We want to build a six-axis robot arm for the integrators who put together machine-tending cells. They pick parts from a pallet, load a lathe or mill through its door and set the part down again. Figure on 400 arms a year. It has to carry 20 kg and reach 1.8 m to the wrist centre, with the load's centre of gravity up to 150 mm in front of the tool face and 80 mm off its axis. The three big axes should do at least 180°/s and the wrist axes 350°/s. The base should turn 150° each way and the wrist bend 120° each way. Repeatability should be ±0.1 mm.

It stands on floor plates that our customers already have: four M16 on a 305 mm square. Keep it under 300 kg so that their small hoists can place it. With the wrist straight, the front 400 mm of the forearm has to pass a round 250 mm opening at any roll angle, with nothing outside it to snag. The tool face is ISO 9409-1-50-4-M6, and users want a 6 mm air line and a signal line brought out near the elbow. The drives sit in our existing cabinet: 200 V servo amplifiers, 24 V for auxiliaries, and two cables ending in size 16B rectangular connectors.

The shops are indoors, with coolant mist and dust but no washdown. If power fails, the loaded arm must stay where it is, and one person must be able to free any single axis by hand with the cabinet dead. It must still know its position after the cabinet has been unplugged. The base axis needs a hard stop that catches the loaded arm at top speed if the control fails. Integrators do their own repairs, so any motor has to come off on site without taking the arm apart.

**Design reasoning**

**What 20 kg at full stretch asks of six axes**

1. **Load cases.** The load's centre lies 250 mm ahead of the wrist centre (100 to the tool face, then 150) and 80 mm off axis, a 262 mm lever. Stretched level, with estimated link masses, the shoulder carries 40 kg × 0.35 m + 38 × 0.80 + 20 × 1.32 + 5 × 1.64 + 20 × 1.89 = 117 kg·m, or 1,150 N m. The same sum gives about 370 N m at the elbow. J4 and J5 see 20 × 9.81 × 0.262 = 51 N m plus the wrist, about 53. J6 sees 16.

| Axis | Static need, N m | Rated / peak, N m | Brake at output, N m | Speed |
|---|---|---|---|---|
| J1 base | none | 1,176 / 2,940 | 2,330 | 206°/s |
| J2 shoulder | 1,150 | 1,470 / 4,000 | 2,420 | 206°/s |
| J3 elbow | 370 | 500 / 1,500 | 940 | 238°/s |
| J4 roll | 53 | 76 / 216 | 148 | 480°/s |
| J5 bend | 53 | 63 / 137 | 104 | 412°/s |
| J6 flange | 16 | 22 / 56 | 65 | 705°/s |

Brake torque is motor brake × ratio, for example 20 × 121 at J2. J6 runs closest to its motor's limit: 117.5 rpm × 50 = 5,875 of 6,000 rpm.

**Where the weight sits**

2. **Link lengths.** The shoulder is 160 mm ahead of J1, the upper arm is 780 long, and the wrist centre is 840 along and 165 above the elbow. Reach is 160 + 780 + √(840² + 165²) = 1,796 mm.

3. **J3 drive at the elbow.** A parallel link could bring its 16.5 kg of motor and reducer down to the shoulder. That saves 16.5 × 9.81 × 0.78 = 126 N m, a ninth of J2's load, but adds a rod, a crank and their bearings and cuts the elbow's range. J2 has the torque, so the drive stays at the elbow.

4. **J5 and J6 motors forward.** Driving the wrist through nested shafts from the elbow would take the 1.7 kg J5 motor off a 0.6 m lever and the 1.2 kg J6 motor off 0.84 m, worth only 20 N m at the elbow. It would fill the J4 bore and put bevel gears next to the tool. Instead the J5 motor lies across the forearm and drives through a 5 mm toothed belt, and the J6 motor sits in the wrist body.

5. **Iron inboard, aluminium outboard.** Base, turntable and upper arm are ductile iron. The same upper arm in aluminium would save about 19 kg, or nearly 60 N m at J2, and bend about 2.3 times as far. From the elbow out, the castings are A356-T6.

**An upper arm on one side only**

6. The arm's middle lies 146 mm beside the forearm's plane. A two-sided arm would remove that twist but needs a second shoulder bearing and encloses the motors. The twist is 83 kg × 9.81 × 0.146 = 119 N m, which puts about 1 MPa of shear into the closed box section, and about 20 MPa where a harness slot opens it. It is 136 × 68 at the waist with walls of about 7 to 8 mm. J2's whole 4,000 N m peak would stress the waist to about 50 MPa, against 320 MPa yield. Twelve M12 on a 135 circle hold the J2 output: 4,000 / 0.0675 / 12 = 4.9 kN of shear each, against about 9 kN of friction.

**Getting cables through five turning joints**

7. **J1.** A motor on the axis would block the middle and send the cables round the outside through 340°. The motor therefore stands 125 mm behind, with a 30-tooth pinion on a 95-tooth gear and a hollow 36.75:1 reducer, 116:1 in all. The cables rise through a fixed tube of 54 bore and twist over 0.6 m.

8. **J2 and J3.** A 40 mm sleeve makes one wide loop at each joint, outside the arm, and runs inside the box between them.

9. **J4 and J5.** Four loose leads twist in a tube of 25 bore through the hollow J4 reducer. Across J5, two flat cables lie as a clock spring on a 14 mm radius drum under the forearm cover, so nothing runs outside the forearm.

**Stopping, holding, remembering**

10. Every motor has a spring-applied brake and a battery-backed absolute encoder. Six buttons on the base each release one brake, powered from the cabinet or from a hand battery on the lower socket.

11. A 25 mm post of 42CrMo4 under the turntable meets a dog on the base. The post yields at 750 MPa × 25³/6 = 1.95 kN m, which is 85 kN at its 23 mm lever. It absorbs about 1 kJ in 30° of bend. Post and dog are screwed on, so both can be replaced.

**Making 400 a year**

- **Sand castings, milled at the seats:** base, turntable, upper arm, elbow housing, forearm, its two covers, wrist body. Permanent tooling for large cored shapes is hard to justify at this volume. Sand asks for draft, here mostly 1.5°, and about 3 mm of stock on machined faces.
- **Gears:** finish-hobbed from 42CrMo4 bar at 30 HRC, so no quench moves the teeth.
- **Turned:** forearm hub, cable tubes, wrist stub, tool flange, pulley flanges.
- **Milled:** stop post and dog, motor plate, tension block, wrist cap.
- **Sheet, laser-cut and bent where needed:** panels, covers, tray, brackets.
- **Plastic:** neck covers moulded in PC-ABS; lead drum and cup in PA12 powder.
- **Bought:** servo motors, cycloidal reducers for J1 to J4, strain-wave units for J5 and J6, belt, bearing, seals, buffers, connectors.

**Building it up from the floor**

1. On the bench, press a dowel into each reducer output; fit gears, pinions and reducer inputs.
2. Fit stop post, seal, J1 and J2 drives and buffers to the turntable. Screw the guard ring and stop dog to the base, lower the turntable onto it, bolt from below, add the cable tube.
3. Bolt on the upper arm, then the elbow with its J3 and J4 drives.
4. Bolt the hub to J4 while its screws are in plain view, then the forearm to the hub.
5. Put the wrist body in the fork. Add the J5 reducer, J6 drive, bearing, flat cables and tool flange, then the J5 motor and belt.
6. Pull in the harness small end first, grease J1 to J4, set each axis at its zero pin or gauge, then close all covers.

**Service.** The J1, J2 and J3 motors are outside. J4's leaves through the elbow's rear opening, J5's from under a forearm cover, J6's through the wrist's tail. J5's leads are unplugged under the other cover, and J6's in the bearing stub, once the lead cup and drum are lifted off. The arm must be propped first, because its brake leaves with the motor.

**Check against the brief**

The model still has the 25 mm stop post; it lacks the longer-path stop, the stronger J4 bearing and the brake release on a lead called for below.

- 20 kg at the stated offset: met for static drive torque on every axis. The tightest is J5, 53 of 63 N m. Acceleration with the load, and tilt on the J5 and J6 output bearings, are to be tested.
- Reach 1.8 m: met as a rounded rating, at 1,796 mm; 4 mm short if read strictly, so the buyer must confirm it or the upper arm grow to 784 mm.
- Speeds: met, at least 206°/s against 180 and 412°/s against 350.
- Base ±150°, wrist ±120°: met, ±170° and ±135°; a longer base stop may use up to 20° of the first.
- Repeatability ±0.1 mm: to be tested. J1's gear play alone is 0.06 / 95 / 36.75 × 1,896 = 0.03 mm at the tool face, and no encoder sits on an output to see it.
- Under 300 kg: 270 kg estimated; to be weighed.
- Floor plate, tool face, cabinet connectors: met, by 18 mm holes on a 305 mm square, four M6 on a 50 mm circle and two 16B sockets. The cabinet's contacts and amplifiers are to be checked for J1 and J2, at 24 A each and 67 A peak.
- 250 mm opening: met, about 210 mm across when rolled, nothing outside.
- Air and signal near the elbow: met, by a 6 mm union and an M12 socket on its rear cover. The air comes in through the lower base connector, so the mating plug needs an air module, still to be agreed with the buyer.
- Mist and dust: seals and gaskets at the drives and covers; to be tested.
- Holding without power: met, every brake exceeds its static load, J5's by the smallest factor: 104 N m against 53. J5 is held through its belt, so a torn belt would let the wrist drop. The manual, still to be written, must have the belt checked every year and changed every two, and the wrist propped before anyone reaches under it. The risk assessment must settle whether J5 needs a second brake, beyond the belt.
- Freeing one axis with the cabinet dead: not yet met by one person. The buttons must be held down on the base, 2.0 m from an outstretched wrist, so one on a lead, which can be switched to any axis, has to be added, and the push that turns a freed axis measured. They work as long as the 24 V hand battery is kept charged at the cell. It isn't in the parts list yet, and needs a plug for the lower socket. The cabinet's plug has to come out for it and cuts off the tool's air, so a part in an air gripper must be secured before that. A loaded joint sinks as soon as its brake opens, so it must be propped or slung first.
- Position kept when unplugged: met while the six AA lithium cells last; how long must be worked out from the encoders' backup current.
- Hard stop: missed at the extreme. Stretched and loaded at 206°/s, the arm holds at least ½ × 189 kg·m² × 3.6² = 1.2 kJ, before the motor's rotor and torque are counted, so the post bends past 30°. Before release, the stop must take arm, rotor and motor torque together over a longer path, for which the base has 20° to spare each way, and be proven in a crash test, as the blow also goes into the turntable and the floor bolts. Over the full 20° the motor's peak torque adds 2,940 × 0.35 = 1.0 kJ, so what has to be worked out is a part that takes at least 2.2 kJ, or 42 kN over 52 mm at the post's radius, and the rotor's share on top. A thicker post would only hit harder: 85 kN × 0.15 m / 189 kg·m² already slows the arm at 67 rad/s², and the load, 2.05 m from J1 and 0.88 m from J4's bearing, tilts that bearing with 20 × 67 × 2.05 × 0.88 = 2.4 kN m, where its class allows 1.37. Even 42 kN, with the motor's torque gone, means 33 rad/s² and up to 1.7 kN m with forearm and wrist counted, so J4 needs a stronger bearing too.
- Motor change on site: met; the tightest is J6's, 60 mm wide in a 63 mm room, though it means lifting out the wrist's flat cables first.

Open points: J1's bearing sees about 1.3 kN m of static tilt, which its supplier must confirm. The reducers' bolt circles must be matched to the chosen make. Harness life needs a cycling test.

design.py (build123d, millimetres) builds the pieces and their assembly, and ends with product, the parts list, where each made piece names the folder of its shop programs. Its other words: bodies: what moves as one, the first standing still; joins: how the copies of a body hold; joints: a tree, each at 0 in the pose drawn; couples: gears, screws, belts and cables; cables: drawn only; order: each copy with the way it comes from, and how far; show: about six seconds of the product at work; stands: false if it is held, hung or bolted down; mounted: what a wall, door or bench holds; yearly: how many are made in a year; spec: the ratings, loads, sizes and flows of such a product; drives: what moves each axis; tools: tool points with their payload. Part 1 of 5:

FILE: design.py
"""Six-axis industrial arm: 20 kg payload, 1.8 m reach. It faces -x; its motors point to -y."""
import math
from functools import cache
from typing import NamedTuple

from build123d import *


# ---- Skeleton and pose
J2_X, J2_Z = -160, 495  # shoulder axis
ARM, OFFSET, FORE, HAND = 780, 165, 840, 100  # shoulder to elbow, elbow to forearm line, on to the wrist centre, on to the tool face
LEAN, RISE, ROLL, BEND = 43, 15.5, 13, 36  # upper arm back from plumb, forearm above level, forearm roll, wrist down

# ---- Shop sizes
DRAFT, STOCK, LEAD, SLIP = 1.5, 3, 0.8, 0.02  # draft of castings, their machining stock, lead-in chamfer, play of a pilot
POINT, JIG_POINT = (0.5 / math.tan(math.radians(angle / 2)) for angle in (140, 118))  # the points of the mill's drills and of the jig's, in diameters
PITCH = {3: 0.5, 4: 0.7, 5: 0.8, 6: 1, 8: 1.25, 10: 1.5, 12: 1.75, 16: 2}
TAP_DRILL = {3: 2.5, 4: 3.3, 5: 4.2, 6: 5, 8: 6.8, 10: 8.5, 12: 10.2}
CLEAR = {3: 3.4, 4: 4.5, 5: 5.5, 6: 6.6, 8: 9, 10: 11, 12: 13.5, 16: 18}
HEAD = {3: 5.5, 4: 7, 5: 8.5, 6: 10, 8: 13, 10: 16, 12: 18, 16: 24}  # ISO 4762
COUNTERSUNK = 2.24  # an ISO 10642 head, in diameters
WAYS = {"+X": (1, 0, 0), "-X": (-1, 0, 0), "+Y": (0, 1, 0), "-Y": (0, -1, 0), "+Z": (0, 0, 1), "-Z": (0, 0, -1)}


def face(way, x=0, y=0, z=0):
    """The plane through a point that looks along one of the axes."""
    return Plane((x, y, z), x_dir=(0, 1, 0) if "X" in way else (1, 0, 0), z_dir=WAYS[way])


def polar(r, angle):
    return r * math.cos(math.radians(angle)), r * math.sin(math.radians(angle))


def circle(pcd, count, start=0):
    return [polar(pcd / 2, start + 360 * k / count) for k in range(count)]


def grid(xs, ys):
    return [(x, y) for x in xs for y in ys]


def rect(x0, x1, y0, y1, r=0):
    return [(x0, y0, r), (x1, y0, r), (x1, y1, r), (x0, y1, r)]


def square(side, r=0, x=0, y=0):
    return rect(x - side / 2, x + side / 2, y - side / 2, y + side / 2, r)


def mirrored(half):
    """An outline from its half above the x axis."""
    return half + [(x, -y, *r) for x, y, *r in half[::-1] if y]


class Holes(NamedTuple):
    """Holes drilled into a face. depth: at full diameter; kind: plain, tapped or reamed; sink: a counterbore's diameter and depth."""
    face: Plane
    points: list
    d: float
    depth: float
    kind: str = "plain"
    through: bool = True
    sink: tuple = ()
    pitch: float = 0  # of a fine thread
    run_on: float = 0  # the tap drill goes so deep, as a grease way
    point: float = POINT
    cone: float = 0  # diameter of a countersink of 90 degrees

    @property
    def core(self):
        return self.d - self.pitch if self.pitch else TAP_DRILL[self.d]

    @property
    def drilled(self):
        return self.run_on or self.depth + 2 * (self.pitch or PITCH[self.d])


class Bolts(NamedTuple):
    """Screws across a joint face, which looks toward their heads; grip: from there to under the heads, or to the top of countersunk ones."""
    face: Plane
    points: list
    m: int
    length: int
    grip: float
    standard: str = "ISO4762"

    def tapped(self, wall=0, on=None):
        return Holes(on or self.face, self.points, self.m, wall or math.ceil(self.length - self.grip + 1.6 * PITCH[self.m]), "tapped", bool(wall))

    def clear(self, sunk=0, on=None):
        holes = Holes((on or self.face).offset(self.grip + sunk), self.points, CLEAR[self.m], self.grip + sunk)
        if self.standard == "ISO10642":
            return holes._replace(cone=COUNTERSUNK * self.m + 2 * sunk)
        return holes._replace(sink=(HEAD[self.m] + 1, sunk) if sunk else ())


class Bore(NamedTuple):
    """A stepped bore in a face: (diameter, depth) from the mouth inward, each step with a lead-in."""
    face: Plane
    steps: list


class Slot(NamedTuple):
    """A milled slot in a face."""
    face: Plane
    outline: list
    depth: float
    through: bool


class Motor(NamedTuple):
    """An AC servo motor with brake and absolute encoder; its flange face is z = 0 and its shaft points up."""
    name: str
    side: int
    pilot: tuple  # diameter, height
    pcd: int
    m: int
    flange: int
    shaft: tuple  # diameter, length, end thread
    key: tuple  # DIN 6885: width, height, length, depth in the shaft, depth in the hub
    stator: int  # lengths behind the flange face
    brake: int
    cap: tuple  # diameter, length
    socket: tuple  # threads for power and encoder, place of the first behind the flange, height of its boss; none if it has flying leads
    grams: int

    def bolts(self, on, length):
        return Bolts(on, circle(self.pcd, 4, 45), self.m, length, self.flange)


class Reducer(NamedTuple):
    """A reducer with its own output bearing; it seats on z = 0 and its output looks up."""
    name: str
    od: int
    flange: tuple  # from z, to z
    back: tuple  # diameter, z of its end
    front: tuple
    out: tuple
    journal: int
    hollow: bool
    rings: int  # O-rings: on its back pilot, and on its output's
    grams: tuple  # case, output, input


SEAL_CORD, SEAL_DEPTH, SEAL_WIDE = 2, 1.5, 2.7  # O-rings and their grooves: squeezed by a quarter

# ---- Bought drives. The reducers have the outer sizes of their classes, but their bolt circles are no supplier's own
M130 = Motor("AC servo motor 130 mm, 4.5 kW, 14.3 N m at 3000 rpm, to 4500 rpm, 200 V 24 A, 24 V brake 20 N m, absolute encoder", 130, (110, 6), 145, 8, 14, (28, 55, 8), (8, 7, 40, 4, 3.3), 135, 62, (92, 43), (30, 18, 106, 22), 15500)
M100 = Motor("AC servo motor 100 mm, 1.5 kW, 4.9 N m, to 5000 rpm, 200 V 9 A, 24 V brake 7.8 N m, absolute encoder", 100, (95, 5), 115, 6, 10, (24, 45, 8), (8, 7, 32, 4, 3.3), 108, 42, (84, 35), (30, 18, 84, 6), 7000)
M80 = Motor("AC servo motor 80 mm, 750 W, 2.39 N m, to 6000 rpm, 200 V 5 A, 24 V brake 2.5 N m, absolute encoder", 80, (70, 5), 90, 6, 8, (19, 35, 6), (6, 6, 25, 3.5, 2.8), 90, 40, (70, 25), (12, 12, 76, 3), 3300)
M60 = Motor("AC servo motor 60 mm, 400 W, 1.27 N m, to 6000 rpm, 200 V 2.6 A, 24 V brake 1.3 N m, absolute encoder, flying leads", 60, (50, 3), 70, 5, 7, (14, 30, 5), (5, 5, 20, 3, 2.3), 72, 32, (54, 21), (), 1700)
M60S = M60._replace(name="AC servo motor 60 mm short, 200 W, 0.64 N m, to 6000 rpm, 200 V 1.6 A, 24 V brake 1.3 N m, absolute encoder, flying leads", stator=52, brake=28, cap=(54, 20), grams=1200)
RIB_PLACES, RIB_GROOVE = (-0.27, -0.2, 0.2, 0.27), 2  # grooves between the ribs of the larger stators: in sides off the middle; radius
R1 = Reducer("cycloidal reducer, hollow, 36.75 to 1, 1176 N m, bore 71", 250, (0, 22), (204, -14), (199, 51), (170, 59), 84, True, 2, (11000, 5800, 1300))
R2 = Reducer("cycloidal reducer, 121 to 1, 1600 N m, with input gear", 238, (0, 28), (202, -36), (202, 52), (170, 62), 30, False, 2, (15000, 7000, 1000))
R3 = Reducer("cycloidal reducer, 121 to 1, 600 N m, with input gear", 183, (0, 20), (150, -22), (150, 36), (124, 44), 24, False, 2, (6200, 2500, 800))
R4 = Reducer("cycloidal reducer, hollow, 27 to 1, 98 N m, tilting moment 686 N m and 1372 at a stop, bore 34", 147, (0, 11), (115, -32.5), (115, 20), (97, 25), 44, True, 1, (3200, 1100, 300))
R5 = Reducer("strain wave reducer, sealed flat unit size 25 with input shaft, 80 to 1, 63 N m", 115, (-9, 0), (70, -15), (90, 16), (76, 21), 20, False, 0, (950, 470, 80))
R6 = Reducer("strain wave reducer, unit size 20, 50 to 1, 25 N m", 88, (0, 10), (70, -14), (72, 16), (58, 19), 24, False, 1, (570, 240, 90))
J1_INPUT, J4_INPUT = (71, 104, 24), (34, 54, 39.5)  # hollow input shafts: bore, head diameter, head's face below the seat
J1_MODULE, J1_PINION, J1_GEAR = 2, 30, 95
J4_MODULE, J4_PINION, J4_GEAR = 1.5, 25, 55
BACKLASH = 0.03  # off each wheel's teeth
J1_MOTOR_X = J1_MODULE * (J1_PINION + J1_GEAR) / 2
J4_CENTRES, J4_SWING = J4_MODULE * (J4_PINION + J4_GEAR) / 2, 15  # the motor lies under the roll axis, swung toward -y
BELT_PITCH, BELT_TEETH, BELT_WIDE, PULLEY_TEETH = 5, 120, 9, 24  # HTD 5M
J5_MOTOR_X = BELT_PITCH * (BELT_TEETH - PULLEY_TEETH) / 2

# ---- Base
FOOT, FOOT_T, FOOT_R, FOOT_WAIST = 380, 20, 42, 8
ANCHOR_SQUARE, SEAT_D, SEAT_T = 305, 68, 4
DRUM_R, DRUM_TOP, BASE_TOP, BASE_WALL, BASE_CEILING = 170, 189, 192, 10, 166  # wall and ceiling
BOX_X, BOX_HALF, BOX_TOP = 254, 96, 185
BLOCK_X, BLOCK_HALF, BLOCK_TOP = 200, 42, 230
PANEL_X, PANEL_T, PANEL_Z = 251, 5, 104  # rear panel
PANEL, PANEL_LAND, WINDOW = rect(-86, 86, -74, 74, 6), rect(-88, 88, -76, 76, 6), rect(-66, 66, -56, 56, 6)
GASKET, GASKET_T, GASKET_BED, GASKET_FITTED = rect(-71.5, 71.5, -61.5, 61.5, 9.5), 2, rect(-72, 72, -62, 62, 10), 1.6  # the panel seats on iron, and squeezes it by a fifth
RING_D, RING_HOLE, RING_H, RING_T, RING_BEND = 258, 206, 51, 2, 3
# In a crash the post takes 85 kN from the dog and bends, at 1950 N m, which uses up 1 kJ in 30 degrees. Its curved foot lies in a pocket under the disc:
# the pocket's end takes the push with 160 MPa, and two screws the moment with 38 kN of their 64.
POST_R, POST_D, POST_L, POST_ROOT, POST_TIP = 150, 25, 46, 1, 1.5
SHOE_W, SHOE_T, SHOE_ANGLE, SHOE_PLAY = 28, 20, 13, 0.05  # the foot: width, thickness, its screws' angle about J1, play a side
DIP, DIP_ANGLE, DIP_Z = rect(135, 185, -22, 22, 10), 75, 177  # with J1 at -105 the unscrewed post drops into this dip of the drum, and comes out sideways
DOG_NOSE, DOG_HALF, DOG_H, DOG_TONGUE = 132, 10, 30, 8  # the nose runs on below as a tongue, in a keyway of the base
DOG = mirrored([(DOG_NOSE, DOG_HALF - SLIP, DOG_HALF - SLIP), (168, DOG_HALF - SLIP, 9), (168, 38, 4), (BLOCK_X, 38, 4)])
PLATE_W, PLATE_H, PLATE_T, PLATE_Z = 100, 40, 0.8, 118  # rating plate
SOCKET_Z, SOCKET_CUT, SOCKET_BOLTS = (36, -12), rect(-42, 42, -17, 17, 2), grid((-51.5, 51.5), (-16, 16))  # bulkhead housing size 16B
TRAY_Z, TRAY_L, TRAY_HALF, TRAY_T, TRAY_LIP, TRAY_BEND = 51, 150, 60, 3, 23, 3
BOARD, BOARD_T, BOARD_X, STANDOFF, LOOM_X = rect(-32, 32, -55, 55, 2), 1.6, -48, 7, -139
BOARD_HOLES = grid((-27, 27), (-50, 50))
BOARD_PLUGS = {"lines": (-26, -16), "buttons": (-3, 38), "brakes": (25, 38), "backup": (-14, -34), "battery": (14, -46)}  # the first of each kind
BOARD_PITCH = 11  # from one brake's row to the next
SERVICE = face("+Y", 198, 90, 105)  # a plate on the box's side, with six brake release buttons and the battery box
SERVICE_PLATE, SERVICE_LAND, SERVICE_WINDOW, SERVICE_T = rect(-41, 41, -66, 66, 9), rect(-42, 42, -67, 67, 10), rect(-30, 30, -56, 56, 6), 3
BUTTONS, BUTTON_D, BATTERY_AT, BATTERY_BOX = grid((-20, 0, 20), (-45, -25)), 12, 18, (56, 48, 30)
BOTTOM_D, BOTTOM_T, BOTTOM_BED = 345, 3, 4  # a plate closes the drum, sunk in the foot's face
DRAIN_R, DRAIN_ANGLE, DRAIN_Z = 67.5, 100, 175  # J1's grease leaves under its reducer, through a rib of the ceiling

# ---- Turntable
DISC_R, DISC_Z, DISC_TOP = 170, 245, 272
GEAR_ROOF, PINION_FLOOR, J1_MOTOR_Z = 294, 270, 340
VENT_Y, VENT_Z, VENT_BOSS = 70, 325, 24  # the gear chamber's vent, under the motor's flange: the grease stands 28 over the teeth
CHEEK_R, CHEEK_NEAR, CHEEK_FAR, CHEEK_REAR = 120, -32, 52, -44
J2_BOSS, J2_MOTOR_Y = 138, -88
BUFFER_Y, BUFFER_D, BUFFER_H = 130, 44, 36
FRONT_BUFFER, FRONT_SLOPE, REAR_BUFFER = (-101, 294), 31, (58, 326)  # x and z of the seats; each stands square to the edge of the arm that meets it
CLIP_X, CLIP_Y, CLIP_Z, CLIP_TURN = 6, 146, 306, 105  # the clamp sends the sleeve rearward and out
TUBE1_D, TUBE1_BORE, TUBE1_TOP, SEAL1 = 60, 54, 312, (60, 80, 8)
ENTRY_D, ENTRY_TOP, TRACK_L = 65, 333, 27  # the turntable's collar over the tube, which takes the cable entry; length of a tube's seal track
RISERS = {"J1 power": (16, 10, -11), "J2 power": (18, -9.5, -11), "arm": (25, 0, 10.5), "J1 encoder": (6, -19, 3), "J2 encoder": (6, -20.5, -3.5)}  # diameter and place in the tube
MOTOR_PAD_HALF, CONDUIT_AT, CONDUIT_BRACKET = 68, (134, 330), [(-8, -29, 4), (24, -29, 4), (46, -12, 4), (46, 12, 4), (24, 29, 4), (-8, 29, 4)]
RIM_FLAT, RIM_ANGLE, DISC_PAD, CHEEK_PAD = 168, 244.3, rect(-76, -42, DISC_TOP - 10, 284, 3), [(-174, 430), (-174, 376, 8), (-126, 376, 8), (-126, 430)]
CHEEK_PAD_Y, CHEEK_STUD, CHEEK_STUD_Y = -42, (35, -165), -58  # the pad under the motor's boss, and a small boss further down
CHEEK_ROUND, CHEEK_STEP = 124, 3  # outside this radius the cheek's rear corner steps back
SKIRT_X, SKIRT = -50, [(0, DISC_TOP - 4), (118.5, DISC_TOP - 4), (118.5, DISC_TOP + 1, 4), (108, 293, 40), (101, 330), (0, 330)]
FACE_RINGS = {1: 110, 2: 110, 3: 40, 4: 62}  # outer diameters of the O-rings on the outputs' faces, inside their screws and dowels

# ---- Upper arm: x runs from shoulder to elbow
ARM_IN, ARM_OUT, ARM_WALL, ARM_EDGE = 112, 180, 7, 14  # the wall
SHOULDER_R, ELBOW_R, SHOULDER_SLOPE, ELBOW_SLOPE = 118, 84, 10, 4
WAIST, WAIST_R = 68, 900
OPENINGS, OPENING_D = (280, 535), 58
SLOTS, SLOT_L, SLOT_W = (225, 615), 120, 52  # harness slots in the outer face
DISHES = [(0, 190, 138), (ARM, 136, 134)]  # x, diameter, y of the bolt seat
HUB_RELIEFS, DISH_ISLANDS = (45, 12), (52, 36)  # radii left as cast inside the seats
ARM_PAD_Y = 109
MARK_PADS, MARK_Y = [(152, 30, 30, 30), (670, 30, 30, 30), (672, -40, 48, 42)], 110.5  # for the plates that mark the zero: x, z, length, width
ARM_CLIP = (695, 29)  # x and z of the upper clamp's screw
ANGLE_X, ANGLE_W, ANGLE_L, ANGLE_H, ANGLE_BEND, ANGLE_CORNER = 125, 30, 41, 52, 3, 5  # the shoulder bracket: place, width, foot, upright, radii of bend and corners
ANGLE_CLIP_H, ANGLE_CLIP_TILT = 39, 45  # it holds the lower clamp off the arm, aimed into the slot
ARM_EARTH, GUARD_T, GUARD_LIP = face("+Y", 150, ARM_OUT, 52), 2, 4  # bare land of the arm's earth screw; rubber edging of the slots

# ---- Elbow housing: J3 is the y axis, and J4 runs along x at z = OFFSET
BARREL_R, BARREL_NEAR, BARREL_FAR, J3_SEAT_Y = 105, -42, 109, 70
J3_BOSS, J3_MOTOR_Y = 108, -85
NECK_R, NECK_X, COLLAR_R, COLLAR_X, REAR_X = 86, -185, 114, -152, 130
BULKHEAD_X, J4_MOTOR_X, ELBOW_WALL = -118, -100, 7
# x, half width, bottom, top, fullness below and above
HOUSING = [(-138, 108, 44, 275, 2.5, 2), (-105, 108, 41, 278, 2.6, 2.1), (-60, 102, 38, 280, 2.9, 2.3), (-20, 99, 38, 279, 3.2, 2.5), (40, 93, 40, 268, 3.6, 2.7), (90, 85, 42, 252, 4.4, 3), (130, 78, 43, 238, 5.2, 3.2)]
REAR_Z = 135
REAR_OPENING = [(-63, -75.5, 10), (63, -75.5, 10), (63, 72, 48), (-63, 72, 48)]
REAR_COVER, REAR_COVER_T = [(-74, -87, 24), (74, -87, 24), (74, 90, 60), (-74, 90, 60)], 3
REAR_LAND = [(-74.5, -87, 24), (0, -89), (74.5, -87, 24), (74.5, 90, 60), (0, 92), (-74.5, 90, 60)]
LUGS, LUG_TOP, LUG_HALF = (-88, -16), 293, 44
SIDE_Y, BRACKET_PADS, BRACKET_SLOPE, INLET, INLET_SLOPE = -116, [(-167, -96, 108), (-82, -116, 136)], 22, (-22, 172), -35
BRACKET, BRACKET_T, BRACKET_REACH = mirrored([(-13, 19, 5), (20, 19, 5), (64, 14, 5)]), 3, 50
SLEEVE_D, CLIP_EAR, CLIP_WALL = 40, 9, 2.5
CLIP_REACH = SLEEVE_D / 2 + CLIP_EAR
SCALLOP_R, SCALLOP_Y = 95, -78  # the side is hollowed round the J3 motor
TIES = [((-252, 60, 54), (-0.25, -1, -0.35)), ((-203, -112, 26), (0.8, -0.55, 0.2)), ((-41, -142, 98), (1, -0.05, 0.3))]  # place and direction of the sleeve
LOOP_TIES = [((-54, 306, 65), (-1, 0.05, 0.45)), ((-127, 275, 85), (-1, -0.9, 0.15)), ((-181, 204, 88), (-0.5, -1, 0)), ((-217, 133, 76), (-0.45, -1, -0.25))]  # on its loop behind the arm
MARK_FLAT, MARK_FLAT_Y = 101, 54  # a flat under the barrel, for the plate that marks the zero
TUBE4_D, TUBE4_BORE, TUBE4_L, SEAL4 = 30, 25, 126, (30, 42, 7)
OUTLETS = {"air": (-40, -61), "signals": (-14, -61)}  # for the user's tool, in the rear cover

# ---- Forearm: the wrist centre is the origin, and x runs back to the elbow
FORE_HALF, LAND_Y, GAP_Y, GAP_X, FORE_WALL = 63, 72, 53, 112, 6  # the wall
RELIEF = Plane.XY.rotated((0, -36, 0)).offset(-32)  # the J6 motor is drawn out over this slope of the fork's root
SHOULDER_Y, BAND_Y, BAND_HALF = 77, 101.5, 26  # the side's bevel and its flat band
COVER_END, COVER_WALL, COVER_SEAT = 372, 4, 8  # wall and screw seat
COVER_ROW, COVER_PITCH = 52, 90
BULB_X, BULB_R, JOINT_X, SPIGOT_D, SPIGOT_L = 474, 105, 562, 168, 6  # joint and spigot
HUB_SKIRT, HUB_WEB = 82, 14  # the web
NECK_L, NECK_T, NECK_SLOPE, NECK_GAP = 78, 2.5, (20, 50), 0.4  # cover over the hub: length, wall, start and end of its taper, play
NECK_OPEN, NECK_OPEN_SLOPE, NECK_OPEN_L, NECK_OPEN_H = 0.5, 7, 10, 8  # a lean inside its four corners: width, angle, length in which it runs out, height at most
J5_SEAT_Y, J5_MOTOR_Y, PULLEY_Y = -63, -61, -78.5
MOTOR_WINDOW, CABLE_WINDOW = rect(J5_MOTOR_X - 46, J5_MOTOR_X + 46, -35, 35, 10), rect(135, 340, -40, 40, 20)
MOTOR_PLATE, MOTOR_PLATE_T, MOTOR_PAD, PLATE_SLOT = rect(-70, 70, -38, 38, 6), 7, 64, 6
TENSION_X, TENSION_H, TENSION_AXIS, TENSION_BLOCK = 152, 9, 4.5, rect(-6, 6, -13, 13, 2)
SPANNER_ROOM, SPANNER_DEEP = rect(TENSION_X - 22, TENSION_X - 6, -12, 12, 5), 3  # under the tension bolt's head and nut
PULLEY_L, PULLEY_RIM, PULLEY_LIP, FLANGE_T, BELT_LAND = 13, 42, 3, 4, 0.57
GROOVE, BELT_TOOTH, FLANK = (2.16, 1.56, 0.48), (2.06, 1.49, 0.43), 7  # HTD 5M, in pulley and belt: depth, radius of the round, radius at the land; angle of each flank
PULLEY_R = BELT_PITCH * PULLEY_TEETH / (2 * math.pi) - BELT_LAND
BEARING = (55, 90, 18)  # 6011-2RS
LEAD_PLATE_X, LEAD_PLATE_T, LEAD_TAB, SOCKET_PITCH, SOCKET_H, LEAD_CLIP_X = 206, 1.5, (37, 15.5), 18, 12, 78  # holds four sockets in a tab, and the clamp of their leads
TAB_CORNER = 2.5  # cut back, so that the tab stays 3 from the cover's cast inside
LEAD_PLATE = mirrored([(6, 44, 2), (12, 44, 2), (12, 51, 4), (38, 51, 4), (38, 44, 2), (86, 44, 4)])

# ---- Wrist: the tool face looks along -x
WRIST_R, WRIST_HALF, WRIST_ROOM, NOSE_R, NOSE_X, TAIL_X, J6_MOTOR_X = 62, 50.5, 31.5, 46, -70, 56, -40  # room, tail and motor seat
STUB_Y, STUB_D, STUB_BORE, STUB_CAP_T = 46, 86, 34, 3
J6_LEADS, LEAD_X, TAIL_LEAD_X = {"power": -6.5, "signal": 6.5}, -5, -22  # z of the motor's two pigtails; x of their couplings, and of their roots
COUPLING, COUPLING_Y = (8, 10, 25), 44  # they plug into the wrist harness inside the stub
LEAD_CHANNEL = rect(0, 41, -14, 14, 3)  # pigtails and sockets lie in it, 2.5 clear, as the motor slides in or out
# The wrist harness is a spare part: two flat cables, which lie one on the other as a clock spring between a drum on the wrist and a cup on the forearm, in grease.
# Their 370 mm make 2.0 turns when they lie out against the cup and 3.1 when they are tight on the drum; J5 uses 2.2 to 2.95. No bend that moves is under 9.8 thicknesses.
RIBBON_W, RIBBON_T, SPIRAL_TURN = 8, 1.5, 925  # the spiral's degrees at J5's zero
SPOOL_R, SPOOL_BORE, SPOOL_FLOOR, SPOOL_RIM, SPOOL_BEND = 14, 18, 2.5, 36, 8  # the drum: radius, bore, thickness and radius of its floor, radius of the groove that the cables are bedded in
CUP_R, CUP_FOOT, CUP_WALL, CUP_PLAY = 34, 42, 1.5, 0.5  # the cup: radius inside and at its foot, wall, play of drum and cables
CHUTE_ANGLE, CHUTE_MOUTH, CHUTE_LIP, CLAMP_AT, CLAMP_T, CLAMP_SQUEEZE = -25, 26, 15, 76, 6, 0.3  # the cables leave by a chute with a round lip, turn flat, and are clamped on the land
CUP_EAR, CUP_EAR_ANGLE = 54, -15  # a third screw keeps the cup clear of the drum
CHUTE_Y, RIBBON_H = CUP_R - RIBBON_T, STUB_CAP_T + SPOOL_FLOOR + CUP_PLAY + RIBBON_W / 2
CUP_H = RIBBON_H + RIBBON_W / 2 + CUP_PLAY
CAP, CAP_H, CAP_POCKET, CAP_FLOOR = rect(-44, 44, -39, 39, 8), 12, square(62, 6), 3
TOOL_D, TOOL_RECESS, TOOL_PCD, TOOL_PIN = 63, (31.5, 6), 50, 6  # ISO 9409-1-50-4-M6

# ---- Where each drive seats, in its link's coordinates
J1_SEAT, J1_MOTOR = face("-Z", z=DISC_Z), face("+Z", J1_MOTOR_X, z=J1_MOTOR_Z)
J2_SEAT, J2_MOTOR = face("+Y", J2_X, CHEEK_FAR, J2_Z), face("-Y", J2_X, J2_MOTOR_Y, J2_Z)
J3_SEAT, J3_MOTOR = face("+Y", y=J3_SEAT_Y), face("-Y", y=J3_MOTOR_Y)
J4_MOTOR_AT = (-polar(J4_CENTRES, J4_SWING)[1], OFFSET - polar(J4_CENTRES, J4_SWING)[0])
J4_SEAT, J4_MOTOR = face("-X", NECK_X, z=OFFSET), face("+X", J4_MOTOR_X, *J4_MOTOR_AT)
J5_SEAT, J5_MOTOR = face("+Y", y=J5_SEAT_Y), face("+Y", J5_MOTOR_X, J5_MOTOR_Y)
J6_SEAT, J6_MOTOR = face("-X", NOSE_X), face("+X", J6_MOTOR_X)
OUTPUT_Y = CHEEK_FAR + R2.out[1]  # both outputs meet the upper arm here
HUB_X = FORE + NECK_X - R4.out[1]  # the J4 output's face, seen from the wrist
HUB_L = HUB_X - JOINT_X
TOOL_T = HAND + NOSE_X - R6.out[1]
DIP_FLOOR = Plane.XY.offset(DIP_Z).rotated((0, 0, DIP_ANGLE))
NEAR_LAND, FAR_LAND, REAR_PANEL, REAR_FACE = face("-Y", y=-LAND_Y), face("+Y", y=LAND_Y), face("+X", PANEL_X, z=PANEL_Z), face("+X", REAR_X, z=REAR_Z)
SPOOL_SEAT, CUP_SEAT = FAR_LAND.offset(STUB_CAP_T), Plane(FAR_LAND.location * Rot(0, 0, CHUTE_ANGLE))
PANEL_INSIDE = face("-X", PANEL_X, z=PANEL_Z)
TRAY_TOP = face("+Z", PANEL_X, z=TRAY_Z + TRAY_T)
BRACKET_SEATS = [Plane(at, x_dir=(polar(1, BRACKET_SLOPE)[1], 0, -polar(1, BRACKET_SLOPE)[0]), z_dir=(0, -1, 0)) for at in BRACKET_PADS]
INLET_SEAT = face("-Y", INLET[0], SIDE_Y, INLET[1]).rotated((0, -INLET_SLOPE, 0))
CONDUIT_SEAT = Plane((CONDUIT_AT[0], -MOTOR_PAD_HALF, CONDUIT_AT[1]), x_dir=(0, 0, -1), z_dir=(0, -1, 0))
ANGLE_SEAT = Plane((ANGLE_X, ARM_OUT, -SLEEVE_D / 2 - CLIP_WALL), x_dir=(0, 0, 1), z_dir=(0, 1, 0))
ANGLE_CLIP_SEAT = face("+Z", ANGLE_X, ARM_OUT + ANGLE_CLIP_H, ANGLE_SEAT.origin.Z)
LEAD_SEATS = {"forearm": face("+Y", LEAD_PLATE_X, LAND_Y), "elbow": face("-X", REAR_X - STANDOFF, -36, 140)}
COVER_POINTS = [(-COVER_ROW, 0), *grid([k * COVER_PITCH for k in range(5)], (-COVER_ROW, COVER_ROW))]
ANCHORS = grid((-ANCHOR_SQUARE / 2, ANCHOR_SQUARE / 2), (-ANCHOR_SQUARE / 2, ANCHOR_SQUARE / 2))

# ---- Screwed joints. Class 12.9, with threadlocker, which also seals those that pass through a wall; the covers and the two small motors are bedded in liquid gasket
# On aluminium an M5 is drawn to 7 kN and an M6 to 10 kN, so that a head bears with less than 290 MPa.
SUNK = 0.2  # countersunk heads lie so far under their face
BOTTOM_BOLTS = Bolts(face("-Z", z=BOTTOM_BED), circle(332, 8, 22.5), 4, 10, BOTTOM_T - SUNK, "ISO10642")
RING_BOLTS = Bolts(face("+Z", z=BASE_TOP), circle(228, 8, 22.5), 6, 12, RING_T)
DOG_BOLTS = Bolts(face("+Z", z=BASE_TOP), grid([184], (-26, 26)), 10, 35, DOG_H - 11)
POST_SEAT = face("-Z", -POST_R, z=DISC_Z)
POST_BOLTS = Bolts(POST_SEAT.offset(-SHOE_T), [(POST_R - x, y) for x, y in (polar(POST_R, side * SHOE_ANGLE) for side in (1, -1))], 10, 25, SHOE_T - 10.5)
PANEL_BOLTS = Bolts(REAR_PANEL, grid((-77, 77), (-50, 0, 50)) + grid([0], (-67, 67)), 5, 12, PANEL_T)
SOCKET_SCREWS = Bolts(REAR_PANEL.offset(PANEL_T), [(x, y + z) for z in SOCKET_Z for x, y in SOCKET_BOLTS], 4, 10, 5)
TRAY_BOLTS = Bolts(PANEL_INSIDE, grid((-40, 40), [PANEL_Z - TRAY_Z - 16]), 4, 8, TRAY_T)
BOARD_BOLTS = Bolts(TRAY_TOP.offset(STANDOFF), [(BOARD_X + x, y) for x, y in BOARD_HOLES], 3, 8, BOARD_T)
SERVICE_BOLTS = Bolts(SERVICE, grid((-35, 35), (-59, 59)), 4, 10, SERVICE_T)
BATTERY_BOLTS = Bolts(SERVICE.offset(SERVICE_T), grid([0], (BATTERY_AT - 29, BATTERY_AT + 29)), 3, 8, 2.5)
EARTH_BOLT = Bolts(face("-Z", z=BASE_CEILING), [polar(83, -20)], 6, 10, 1)  # the base's own earth
ARM_EARTH_BOLT = EARTH_BOLT._replace(face=ARM_EARTH, points=[(0, 0)])
J1_CASE = Bolts(J1_SEAT, circle(232, 14), 10, 35, R1.flange[1])
J1_OUT = Bolts(J1_SEAT.offset(R1.out[1]), circle(135, 9), 12, 40, DISC_Z - R1.out[1] - BASE_CEILING)
J1_GEAR_BOLTS = Bolts(face("+Z", z=DISC_Z + J1_INPUT[2]), circle(88, 6), 6, 20, 14)
TUBE1_BOLTS = Bolts(face("-Z", z=BASE_CEILING), circle(86, 4, 45), 5, 12, 5)
J1_MOTOR_BOLTS, J2_MOTOR_BOLTS = M130.bolts(J1_MOTOR, 25), M130.bolts(J2_MOTOR, 30)
J2_CASE = Bolts(J2_SEAT, circle(220, 16, 11.25), 10, 45, R2.flange[1])
J2_OUT = Bolts(face("+Y", y=OUTPUT_Y), circle(135, 12), 12, 45, DISHES[0][2] - OUTPUT_Y)
J3_OUT = Bolts(face("+Y", ARM, OUTPUT_Y), circle(95, 12), 10, 35, DISHES[1][2] - OUTPUT_Y)
J3_CASE = Bolts(J3_SEAT, circle(166, 12, 15), 8, 35, R3.flange[1])
J3_MOTOR_BOLTS, J4_MOTOR_BOLTS = M100.bolts(J3_MOTOR, 25), M80.bolts(J4_MOTOR, 16)
J4_CASE = Bolts(J4_SEAT, circle(132, 12), 5, 20, R4.flange[1])
J4_GEAR_BOLTS = Bolts(Plane((NECK_X + J4_INPUT[2], 0, OFFSET), x_dir=(0, J4_MOTOR_AT[0], J4_MOTOR_AT[1] - OFFSET), z_dir=(1, 0, 0)), circle(45, 6), 4, 20, 14)
J4_OUT = Bolts(face("-X", HUB_X), circle(72, 8, 22.5), 6, 25, HUB_WEB)  # driven in the open hub, before the forearm goes on
TUBE4_BOLTS = Bolts(face("-X", HUB_X - HUB_WEB), circle(46, 3, 30), 4, 10, 4)
HUB_BOLTS = Bolts(face("+X", JOINT_X), circle(188, 12, 15), 6, 25, 14)  # J4 turns each to the top, where a ball-ended driver, leaning 15 degrees, passes over the collar
NECK_BOLTS = [Bolts(face(way, JOINT_X + HUB_L - HUB_WEB / 2, side * HUB_SKIRT), [(0, 0)], 4, 10, NECK_T, "ISO7380") for way, side in (("+Y", 1), ("-Y", -1))]
REAR_BOLTS = Bolts(REAR_FACE, [*grid((-69, 69), (-45, 20)), *grid((-38, 38), [75]), *grid((-28, 28), [-81.5])], 5, 10, REAR_COVER_T)
BRACKET_BOLTS = [Bolts(seat, grid([0], (-9, 9)), 5, 10, BRACKET_T) for seat in BRACKET_SEATS]
CONDUIT_BOLTS = Bolts(CONDUIT_SEAT, grid([0], (-20, 20)), 5, 10, BRACKET_T)
ANGLE_BOLTS = Bolts(ANGLE_SEAT, grid((-16, -32), [0]), 5, 10, BRACKET_T)
INLET_BOLTS = Bolts(INLET_SEAT, grid([0], (-33, 33)), 5, 12, 5)
COVER_BOLTS = [Bolts(land, COVER_POINTS, 4, 14, COVER_SEAT) for land in (NEAR_LAND, FAR_LAND)]
J5_CASE = Bolts(face("-Y", y=J5_SEAT_Y), circle(102, 12, 15), 4, 12, 4.5)
J5_OUT = Bolts(J5_SEAT.offset(R5.out[1]), circle(50, 8, 22.5), 5, 12, 5)
J5_MOTOR_BOLTS, J6_MOTOR_BOLTS = M60.bolts(J5_MOTOR, 16), M60S.bolts(J6_MOTOR, 14)
PLATE_BOLTS = Bolts(face("-Y", J5_MOTOR_X, -LAND_Y), grid((-58, 58), (-29, 29)), 5, 16, MOTOR_PLATE_T + 1)
TENSION_BOLTS = Bolts(face("-Y", TENSION_X, -LAND_Y), grid([0], (-8, 8)), 4, 16, TENSION_H)
STUB_BOLTS = Bolts(face("+Y", y=STUB_Y), circle(74, 6, 30), 4, 10, 2.5)
STUB_CAP_BOLTS = Bolts(FAR_LAND, circle(44.5, 4, 45), 3, 10, STUB_CAP_T - SUNK, "ISO10642")
SPOOL_BOLTS = Bolts(FAR_LAND, circle(44.5, 2), 3, 12, STUB_CAP_T + SPOOL_FLOOR - SUNK, "ISO10642")
CUP_BOLTS = Bolts(CUP_SEAT, [*grid([CLAMP_AT], (CHUTE_Y - 11, CHUTE_Y + 11)), polar(CUP_EAR, CUP_EAR_ANGLE)], 4, 14, CLAMP_T)
CAP_BOLTS = Bolts(face("+X", TAIL_X), grid((-37, 37), (-28, 28)), 4, 14, CAP_H - 4.5)
J6_CASE = Bolts(J6_SEAT, circle(80, 12, 15), 3, 16, R6.flange[1])
J6_OUT = Bolts(J6_SEAT.offset(R6.out[1]), circle(46, 8, 22.5), 4, 12, TOOL_T - 4.5)
LEAD_BOLTS = {link: Bolts(seat, grid([25], (-46, 46)), 4, 8, LEAD_PLATE_T) for link, seat in LEAD_SEATS.items()}
CLIP_AT, LEAD_CLIP_D, LOOM_D = (BRACKET_REACH - CLIP_REACH, 0), 15, 48
LEAD_CLIP_AT = (LEAD_CLIP_X, LEAD_CLIP_D / 2 + CLIP_EAR)


def clip_on(seat, at, height, angle=0):
    return Plane(seat.location * Pos(*at, height) * Rot(0, 0, angle))


CLIPS = {  # what each P-clip holds, and its seats: the screw is at the origin, the loop toward +x, and the leads run along y
    "P-clip": (SLEEVE_D, [("turntable", clip_on(Plane.XY, (CLIP_X, CLIP_Y), CLIP_Z, CLIP_TURN)), ("upper arm", clip_on(ANGLE_CLIP_SEAT, (0, 0), 0, ANGLE_CLIP_TILT)),
                          ("upper arm", clip_on(face("+Y"), (ARM_CLIP[0], -ARM_CLIP[1]), ARM_OUT, 90)), *[("elbow", clip_on(seat, CLIP_AT, BRACKET_T)) for seat in BRACKET_SEATS]]),
    "Conduit clip": (RISERS["J2 power"][0], [("turntable", clip_on(CONDUIT_SEAT, CLIP_AT, BRACKET_T))]),
    "Loom clip": (LOOM_D, [("base", clip_on(TRAY_TOP, (LOOM_X, LOOM_D / 2 + CLIP_EAR), STANDOFF, -90))]),
    "Lead clip": (LEAD_CLIP_D, [(link, clip_on(seat, LEAD_CLIP_AT, LEAD_PLATE_T, -90)) for link, seat in LEAD_SEATS.items()]),
}
CLIP_BOLTS = {name: [Bolts(seat, [(0, 0)], 6, 10, CLIP_WALL) for _, seat in seats] for name, (_, seats) in CLIPS.items()}
DOWELS = {"J1": (J1_OUT, polar(67.5, 20), 8), "J2": (J2_OUT, polar(67.5, 15), 8), "J3": (J3_OUT, polar(30, 15), 8), "J4": (J4_OUT, polar(36, 270), 6), "hub": (HUB_BOLTS, polar(94, 90), 6),
          "J5": (J5_OUT, polar(25, 0), 4), "J6": (J6_OUT, polar(23, 270), 4)}
DOWEL_L, DOWEL_PLAY = {8: 20, 6: 20, 4: 10}, 0.5  # lengths; play toward each end of a slot


def dowel_hole(name, on):
    _, at, d = DOWELS[name]
    return Holes(on, [at], d, DOWEL_L[d] / 2 + 1, "reamed", False)


def dowel_slot(name, through=0):
    """A link takes its output's dowel in a slot along the radius: the pilot centres it, and the dowel sets only its angle. through: the wall, if the slot is cut from the screws' side."""
    bolts, at, d = DOWELS[name]
    centre, half = bolts.face.from_local_coords(at), d / 2 + SLIP
    mouth = Plane(centre, x_dir=centre - bolts.face.origin, z_dir=bolts.face.z_dir * (1 if through else -1)).offset(through)
    return Slot(mouth, rect(-half - DOWEL_PLAY, half + DOWEL_PLAY, -half, half, half), through or DOWEL_L[d] / 2 + 1, bool(through))


# ---- Mastering. At an axis's zero a pin passes the reamed holes of its two links; on J4 and J6 a gauge bridges them
ZEROS = {1: (152, 232, 8), 2: (128, 52, 8), 3: (98, 292, 4), 5: (54, 135, 4)}  # radius, angle in the zero pose, diameter
GAUGE_PIN = 4


def zero_hole(k, on, depth, through=False, angle=0):
    """on: the face, at the joint's axis; angle: how far the link's own coordinates are turned in the zero pose."""
    r, at, d = ZEROS[k]
    u, v = polar(r, at - angle)
    return Holes(on, [(u, v * (on.y_dir.Y if k == 1 else on.y_dir.Z))], d, depth, "reamed", through)


def gauge_hole(x, z, depth, through=False):
    return Holes(face("+Z", x, z=z), [(0, 0)], GAUGE_PIN, depth, "reamed", through, point=JIG_POINT)


# ---- Grease. It goes in at a nipple on the motor's side of each reducer, and out at a plug beyond its output
def port(at, way, run_on):
    """A grease port, M10 x 1."""
    return Holes(Plane(at, z_dir=way), [(0, 0)], 10, 9, "tapped", False, pitch=1, run_on=run_on, point=JIG_POINT)


def rim_port(centre, r, angle, axis, run_on):
    u, v = polar(1, angle)
    way = Vector({"x": (0, u, v), "y": (u, 0, v), "z": (u, v, 0)}[axis])
    return port(Vector(centre) + way * r, way, run_on)


TURNTABLE_NIPPLES = [rim_port((0, 0, 263), DISC_R, 321.4, "z", 72), port((-86, CHEEK_NEAR, 584), (0, -1, 0), 16)]
RIM_PLUG = rim_port((0, 0, 263), RIM_FLAT, RIM_ANGLE, "z", 70)  # empties the J1 gear chamber
J1_VENT = port((J1_MOTOR_X, VENT_Y, VENT_Z), (0, 1, 0), 24)  # J1 is greased with this open until fresh grease has risen through the mesh, and then with the base's drain open
J2_VENT = rim_port((J2_X, 4, J2_Z), CHEEK_R, 160, "y", 30)
TURNTABLE_PLUGS = [RIM_PLUG, J1_VENT, J2_VENT]
ELBOW_NIPPLES = [rim_port((0, 43, 0), BARREL_R, 0, "y", 38), rim_port((-128, 0, OFFSET), COLLAR_R, 65, "x", 20)]
ARM_PLUGS = [port((x, floor + STOCK, 0), (0, 1, 0), floor + STOCK - OUTPUT_Y - 2) for x, _, floor in DISHES]
HUB_PLUG = rim_port((HUB_X - HUB_WEB / 2, 0, 0), HUB_SKIRT, 270, "x", 11)  # under the neck cover
DRAINS = {1: (J1_OUT.face, polar(DRAIN_R, -DRAIN_ANGLE), 8), 2: (J2_OUT.face, (0, 0), 8), 3: (J3_OUT.face, (0, 0), 8), 4: (J4_OUT.face, polar(40, 90), 6)}  # through each output


# ---- Ways to draw
def corners(points):
    """For each corner (x, y), (x, y, radius) or (x, y, -chamfer) of an outline: where it starts, its middle if it is an arc, and where it ends."""
    out = []
    for k, (x, y, *size) in enumerate(points):
        at, size = Vector(x, y), size[0] if size else 0
        u, v = ((Vector(*points[j % len(points)][:2]) - at).normalized() for j in (k - 1, k + 1))
        half = math.radians(u.get_angle(v)) / 2
        back = size / math.tan(half) if size > 0 else -size
        out.append((at + u * back, at + (u + v).normalized() * (size / math.sin(half) - size) if size > 0 else None, at + v * back))
    return out


def wire(runs):
    """Joins corners with straight lines."""
    edges = []
    for (start, middle, end), (following, _, _) in zip(runs, runs[1:] + runs[:1]):
        if (end - start).length > 1e-5:
            edges.append(Edge.make_three_point_arc(start, middle, end) if middle else Edge.make_line(start, end))
        if (following - end).length > 1e-5:
            edges.append(Edge.make_line(end, following))
    return Wire(edges)


def outline(points, on=Plane.XY):
    clockwise = sum(a[0] * b[1] - a[1] * b[0] for a, b in zip(points, points[1:] + points[:1])) < 0
    return on * Face(wire(corners(points[::-1] if clockwise else points)))


def disc(d, x=0, y=0):
    return square(d, d / 2, x, y)


def prism(points, on, height, draft=0, mode=Mode.ADD):
    extrude(outline(points, on), height, taper=draft, mode=mode)


def turn(profile, on=Plane.XY, mode=Mode.ADD):
    """Revolves an outline of (radius, height) about the plane's normal."""
    revolve(on * outline(profile, Plane.XZ), Axis(on.origin, on.z_dir), mode=mode)


def rod(d, z0, z1, on=Plane.XY, mode=Mode.ADD):
    turn(rect(0, d / 2, z0, z1), on, mode)


def drafted(points, near, far, edge=0, draft=DRAFT, y=0):
    """A body drawn from an (x, z) outline on the parting plane to y = near and y = far, with rounded ends."""
    with BuildPart(mode=Mode.PRIVATE) as body:
        if near < y:
            prism(points, face("-Y", y=y), y - near, draft)
        if far > y:
            prism([(x, -z, *r) for x, z, *r in points], face("+Y", y=y), far - y, draft)
        if edge:
            ends = [f for f in body.faces().filter_by(Plane.XZ) if abs(f.center().Y - y) > 1]
            fillet([e for f in ends for e in f.edges()], edge)
    return body.part


def blended(body, boss, radius):
    """Two bodies of a casting as one, with a fillet where they meet."""
    joined = body + boss
    return joined.fillet(radius, [e for e in joined.edges() if all(Vertex(e @ 0.4).distance_to(s.shells()[0]) < 1e-3 for s in (body, boss))])


def section(x, half, z0, z1, below, above):
    """A full oval across x that leans in from the parting plane y = 0."""
    edges, lean = [], math.tan(math.radians(DRAFT))
    for side in (1, -1):
        points = []
        for k in range(11):
            s, c = math.sin(k * math.pi / 10), math.cos(k * math.pi / 10)
            n = above if c > 0 else below
            r = (abs(s) ** n + abs(c) ** n) ** (-1 / n)
            points.append(Vector(x, side * half * r * s, (z0 + z1) / 2 + ((z1 - z0) / 2 - lean * half * r * s) * r * c))
        edges.append(Edge.make_spline(points, [Vector(0, side, -lean) * 0.3 * half, Vector(0, -side, -lean) * 0.3 * half], parameters=list(range(11)), scale=False))
    return Face(Wire(edges))


def drill(*patterns):
    tools = []
    for h in patterns:
        r, top = h.d / 2, (h.sink[0] if h.sink else h.cone or h.d) / 2
        profile = [(0, 1), (top, 1)] + ([(top, -h.sink[1]), (r, -h.sink[1])] if h.sink else [(top, 0), (r, r - top)] if h.cone else [])
        if h.through:
            profile += [(r, -h.depth - 1), (0, -h.depth - 1)]
        elif h.kind == "tapped":
            profile += [(r, -h.depth), (h.core / 2, -h.depth), (h.core / 2, -h.drilled), (0, -h.drilled - h.point * h.core)]
        elif h.kind == "reamed" and h.point == POINT:
            profile += [(r, -h.depth), (r - 0.1, -h.depth), (r - 0.1, -h.depth - 1), (0, -h.depth - 1 - POINT * (h.d - 0.2))]
        else:
            profile += [(r, -h.depth), (0, -h.depth - h.point * h.d)]
        tool = Solid.revolve(outline(profile, Plane.XZ), 360, Axis.Z)
        tools += [tool.moved(h.face.location * Pos(x, y)) for x, y in h.points]
    add(tools, mode=Mode.SUBTRACT)


def bore(*bores):
    for b in bores:
        profile, top = [(0, STOCK), (b.steps[0][0] / 2 + LEAD, STOCK)], 0
        for d, depth in b.steps:
            profile += [(d / 2 + LEAD, -top), (d / 2, -top - LEAD), (d / 2, -depth)]
            top = depth
        turn(profile + [(0, -top)], b.face, Mode.SUBTRACT)


def mill(*slots):
    for s in slots:
        prism(s.outline, s.face, -s.depth, mode=Mode.SUBTRACT)


def skim(on, d, height=2 * STOCK + 2):
    """Takes the stock off a face, within a circle or an outline."""
    if isinstance(d, list):
        prism(d, on, height, mode=Mode.SUBTRACT)
    else:
        rod(d, 0, height, on, Mode.SUBTRACT)


def teeth(module, count):
    """An involute wheel of 20 degrees, with a tooth on +x."""
    pitch = module * count / 2
    base, root, tip = pitch * math.cos(math.radians(20)), pitch - 1.25 * module, pitch + module
    involute = lambda r: math.tan(math.acos(min(base / r, 1))) - math.acos(min(base / r, 1))
    half = lambda r: math.degrees((math.pi * module / 2 - BACKLASH) / (2 * pitch) + involute(pitch) - involute(r))
    radii, edges = [root + (tip - root) * k / 5 for k in range(6)], []
    for k in range(count):
        a, step = 360 * k / count, 360 / count
        rising, falling = ([Vector(*polar(r, a + side * half(r))) for r in radii] for side in (-1, 1))
        edges += [Edge.make_spline(rising), Edge.make_three_point_arc(rising[-1], polar(tip, a), falling[-1]), Edge.make_spline(falling[::-1]),
                  Edge.make_three_point_arc(falling[0], polar(root, a + step / 2), polar(root, a + step - half(root)))]
    return Face(Wire(edges))


def keyway(motor, z0, z1):
    """The slot in a hub for a motor's key, toward +x."""
    prism(rect(0, motor.shaft[0] / 2 + motor.key[4], -motor.key[0] / 2, motor.key[0] / 2), Plane.XY.offset(z0), z1 - z0, mode=Mode.SUBTRACT)

# ---- Castings. Each has a body and a room, as the foundry pours them, and is machined in its make function.
# The iron is GJS-500-7; the A356 is solution-treated and aged to T6 before it is machined.
@cache
def base_body():
    half, flat = FOOT / 2, FOOT / 2 - 2 * FOOT_R
    side = [(half, -half, FOOT_R), (half, -flat, 150), (half - FOOT_WAIST, -flat / 2, 150), (half - FOOT_WAIST, flat / 2, 150), (half, flat, 150)]
    foot = [(c * x - s * y, s * x + c * y, r) for c, s in ((1, 0), (0, 1), (-1, 0), (0, -1)) for x, y, r in side]
    floor = Plane.XY.offset(-STOCK)
    with BuildPart(mode=Mode.PRIVATE) as drum:
        turn([(0, -STOCK), (DRUM_R, -STOCK), (drum_radius(DRUM_TOP), DRUM_TOP, 9), (0, DRUM_TOP)])
    with BuildPart(mode=Mode.PRIVATE) as box:  # its sides sweep into the drum
        prism(mirrored([(100, 128), (137, BOX_HALF, 30), (BOX_X, BOX_HALF, 10)]), floor, BOX_TOP + STOCK, DRAFT)
        fillet(box.faces().sort_by(Axis.Z)[-1].edges(), 4)
    with BuildPart(mode=Mode.PRIVATE) as block:  # backs the J1 stop dog
        prism(rect(BLOCK_X - STOCK, BOX_X - 9, -BLOCK_HALF, BLOCK_HALF, 6), Plane.XY.offset(BOX_TOP - 5), BLOCK_TOP - BOX_TOP + 5, DRAFT)
        fillet(block.faces().sort_by(Axis.Z)[-1].edges(), 3)
    with BuildPart() as casting:
        prism(foot, floor, FOOT_T + STOCK, DRAFT)
        fillet(casting.faces().sort_by(Axis.Z)[-1].edges(), 3)
        add([drum.part, box.part, block.part])
        turn([(0, 10), (DRUM_R + 6, 10), (DRUM_R + 5.5, FOOT_T + 0.5), (DRUM_R + 1, FOOT_T + 2, 5), (DRUM_R - 2, FOOT_T + 10), (0, FOOT_T + 10)])  # blend into the foot
        turn([(0, DRUM_TOP - 5), (RING_D / 2 + 8, DRUM_TOP - 5), (RING_D / 2 + 4, BASE_TOP + STOCK), (0, BASE_TOP + STOCK)])
        prism(rect(120, BLOCK_X + 10, 2 - BLOCK_HALF, BLOCK_HALF - 2), Plane.XY.offset(BOX_TOP - 5), BASE_TOP + STOCK - BOX_TOP + 5, DRAFT)
        prism(PANEL_LAND, REAR_PANEL.offset(-10), 10 + STOCK)
    return casting.part


def drum_radius(z):
    return DRUM_R - (z + STOCK) * math.tan(math.radians(DRAFT))


@cache
def base_room():
    with BuildPart() as core:
        ceiling = BASE_CEILING + 8
        turn([(0, -30), (DRUM_R - BASE_WALL, -30), (DRUM_R - BASE_WALL, 0), (drum_radius(ceiling) - BASE_WALL, ceiling, 12), (98, ceiling, 6), (88, BASE_CEILING - STOCK, 6),
              (TUBE1_D / 2 - 1, BASE_CEILING - STOCK), (TUBE1_D / 2 - 1, BASE_TOP + 30), (0, BASE_TOP + 30)])
        prism(rect(-80, 80, -PANEL_Z + FOOT_T - 6, 68, 10), face("+X", 100, z=PANEL_Z), PANEL_X - 114)
        prism(rect(BLOCK_X + 13, BOX_X - 21, 13 - BLOCK_HALF, BLOCK_HALF - 13, 6), Plane.XY.offset(ceiling - 10), BLOCK_TOP - ceiling - 3, DRAFT)
        prism(WINDOW, REAR_PANEL.offset(-20), 25)
        prism(PANEL_LAND, REAR_PANEL.offset(STOCK), 30 - STOCK)
        prism(rect(80, DRUM_R, -11, 11), Plane.XY.offset(BASE_CEILING + 0.5).rotated((0, 0, DRAIN_ANGLE)), 10, mode=Mode.SUBTRACT)
        prism(rect(DIP[0][0] - 8, DRUM_R, DIP[0][1] - 6, 6 - DIP[0][1], 10), DIP_FLOOR.offset(-8), 10, mode=Mode.SUBTRACT)
    return core.part


BASE_PAD = face("-Z", z=BASE_CEILING)
BASE_BORE = Bore(face("+Z", z=BASE_TOP), [(R1.out[0], BASE_TOP - DISC_Z + R1.out[1])])
TUBE1_SEAT, J1_FLOOR = Bore(BASE_PAD, [(TUBE1_D + 4, J1_OUT.grip + 1)]), face("+Z", z=DISC_Z - R1.out[1])
SEAT_BORES = [Bore(face("+Z", x, y, FOOT_T), [(SEAT_D, 2)]) for x, y in ANCHORS]
ANCHOR_HOLES = Holes(face("-Z"), ANCHORS, CLEAR[16], FOOT_T)
FOOT_DOWELS = Holes(face("-Z"), grid([-172], (-104, 104)), 8, 12, "reamed", False)
LIFT_HOLES = Holes(face("-Z"), grid((-104, 104), (-172, 172)), 12, FOOT_T, "tapped")  # for four eye bolts, which sling the folded robot
FOOT_EARTH = Holes(face("-Y", 90, -FOOT / 2, FOOT_T / 2 - 2), [(0, 0)], 6, 13, "tapped", False, point=JIG_POINT)  # in the foot's edge, for the cell's bonding strap
DOG_KEYWAY = rect(DOG_NOSE, BLOCK_X, -DOG_HALF, DOG_HALF, DOG_HALF)
BASE_PLUG = rim_port((0, 0, DRAIN_Z), drum_radius(DRAIN_Z), DRAIN_ANGLE, "z", drum_radius(DRAIN_Z) - DRAIN_R + 2)
BASE_DRAIN = Holes(J1_FLOOR, [polar(DRAIN_R, DRAIN_ANGLE)], DRAINS[1][2], J1_FLOOR.origin.Z - DRAIN_Z, through=False)
BASE_ZERO, SERVICE_HOLES = zero_hole(1, face("+Z", z=DRUM_TOP), 9), SERVICE_BOLTS.tapped(10)
RING_HOLES, DOG_TAPS, PANEL_HOLES = RING_BOLTS.tapped(BASE_TOP - BASE_CEILING - 8), DOG_BOLTS.tapped(BASE_TOP - PANEL_Z - 68), PANEL_BOLTS.tapped()
BASE_DOWEL = dowel_slot("J1")


def make_base():
    with BuildPart() as base:
        add(base_body())
        add(base_room(), mode=Mode.SUBTRACT)
        skim(face("-Z"), square(600))
        skim(BOTTOM_BOLTS.face, BOTTOM_D + 1)
        skim(BASE_PAD, 186)
        skim(BASE_BORE.face, rect(-200, BLOCK_X, -200, 200), 50)
        skim(REAR_PANEL, square(240))
        skim(REAR_PANEL.offset(-GASKET_FITTED), GASKET_BED)
        skim(SERVICE, SERVICE_LAND)
        skim(SERVICE.offset(-12), SERVICE_WINDOW, 12)
        skim(BASE_BORE.face.offset(-DOG_TONGUE - 0.5), DOG_KEYWAY, 2 * DOG_TONGUE)
        skim(DIP_FLOOR, DIP, BASE_TOP - DIP_Z + 1)
        rod(FACE_RINGS[1], -SEAL_DEPTH, 1, J1_FLOOR, Mode.SUBTRACT)
        bore(BASE_BORE, TUBE1_SEAT, *SEAT_BORES)
        drill(ANCHOR_HOLES, FOOT_DOWELS, LIFT_HOLES, J1_OUT.clear(), TUBE1_BOLTS.tapped(), EARTH_BOLT.tapped(), RING_HOLES, DOG_TAPS, PANEL_HOLES, SERVICE_HOLES, BASE_ZERO, BASE_DRAIN)
        drill(BOTTOM_BOLTS.tapped(), BASE_PLUG, FOOT_EARTH)
        mill(BASE_DOWEL)
    return base.part


BUFFER_SEATS = [Plane((FRONT_BUFFER[0], BUFFER_Y, FRONT_BUFFER[1]), z_dir=(-polar(1, FRONT_SLOPE)[0], math.tan(math.radians(DRAFT)), polar(1, FRONT_SLOPE)[1])), face("+Z", REAR_BUFFER[0], BUFFER_Y, REAR_BUFFER[1])]
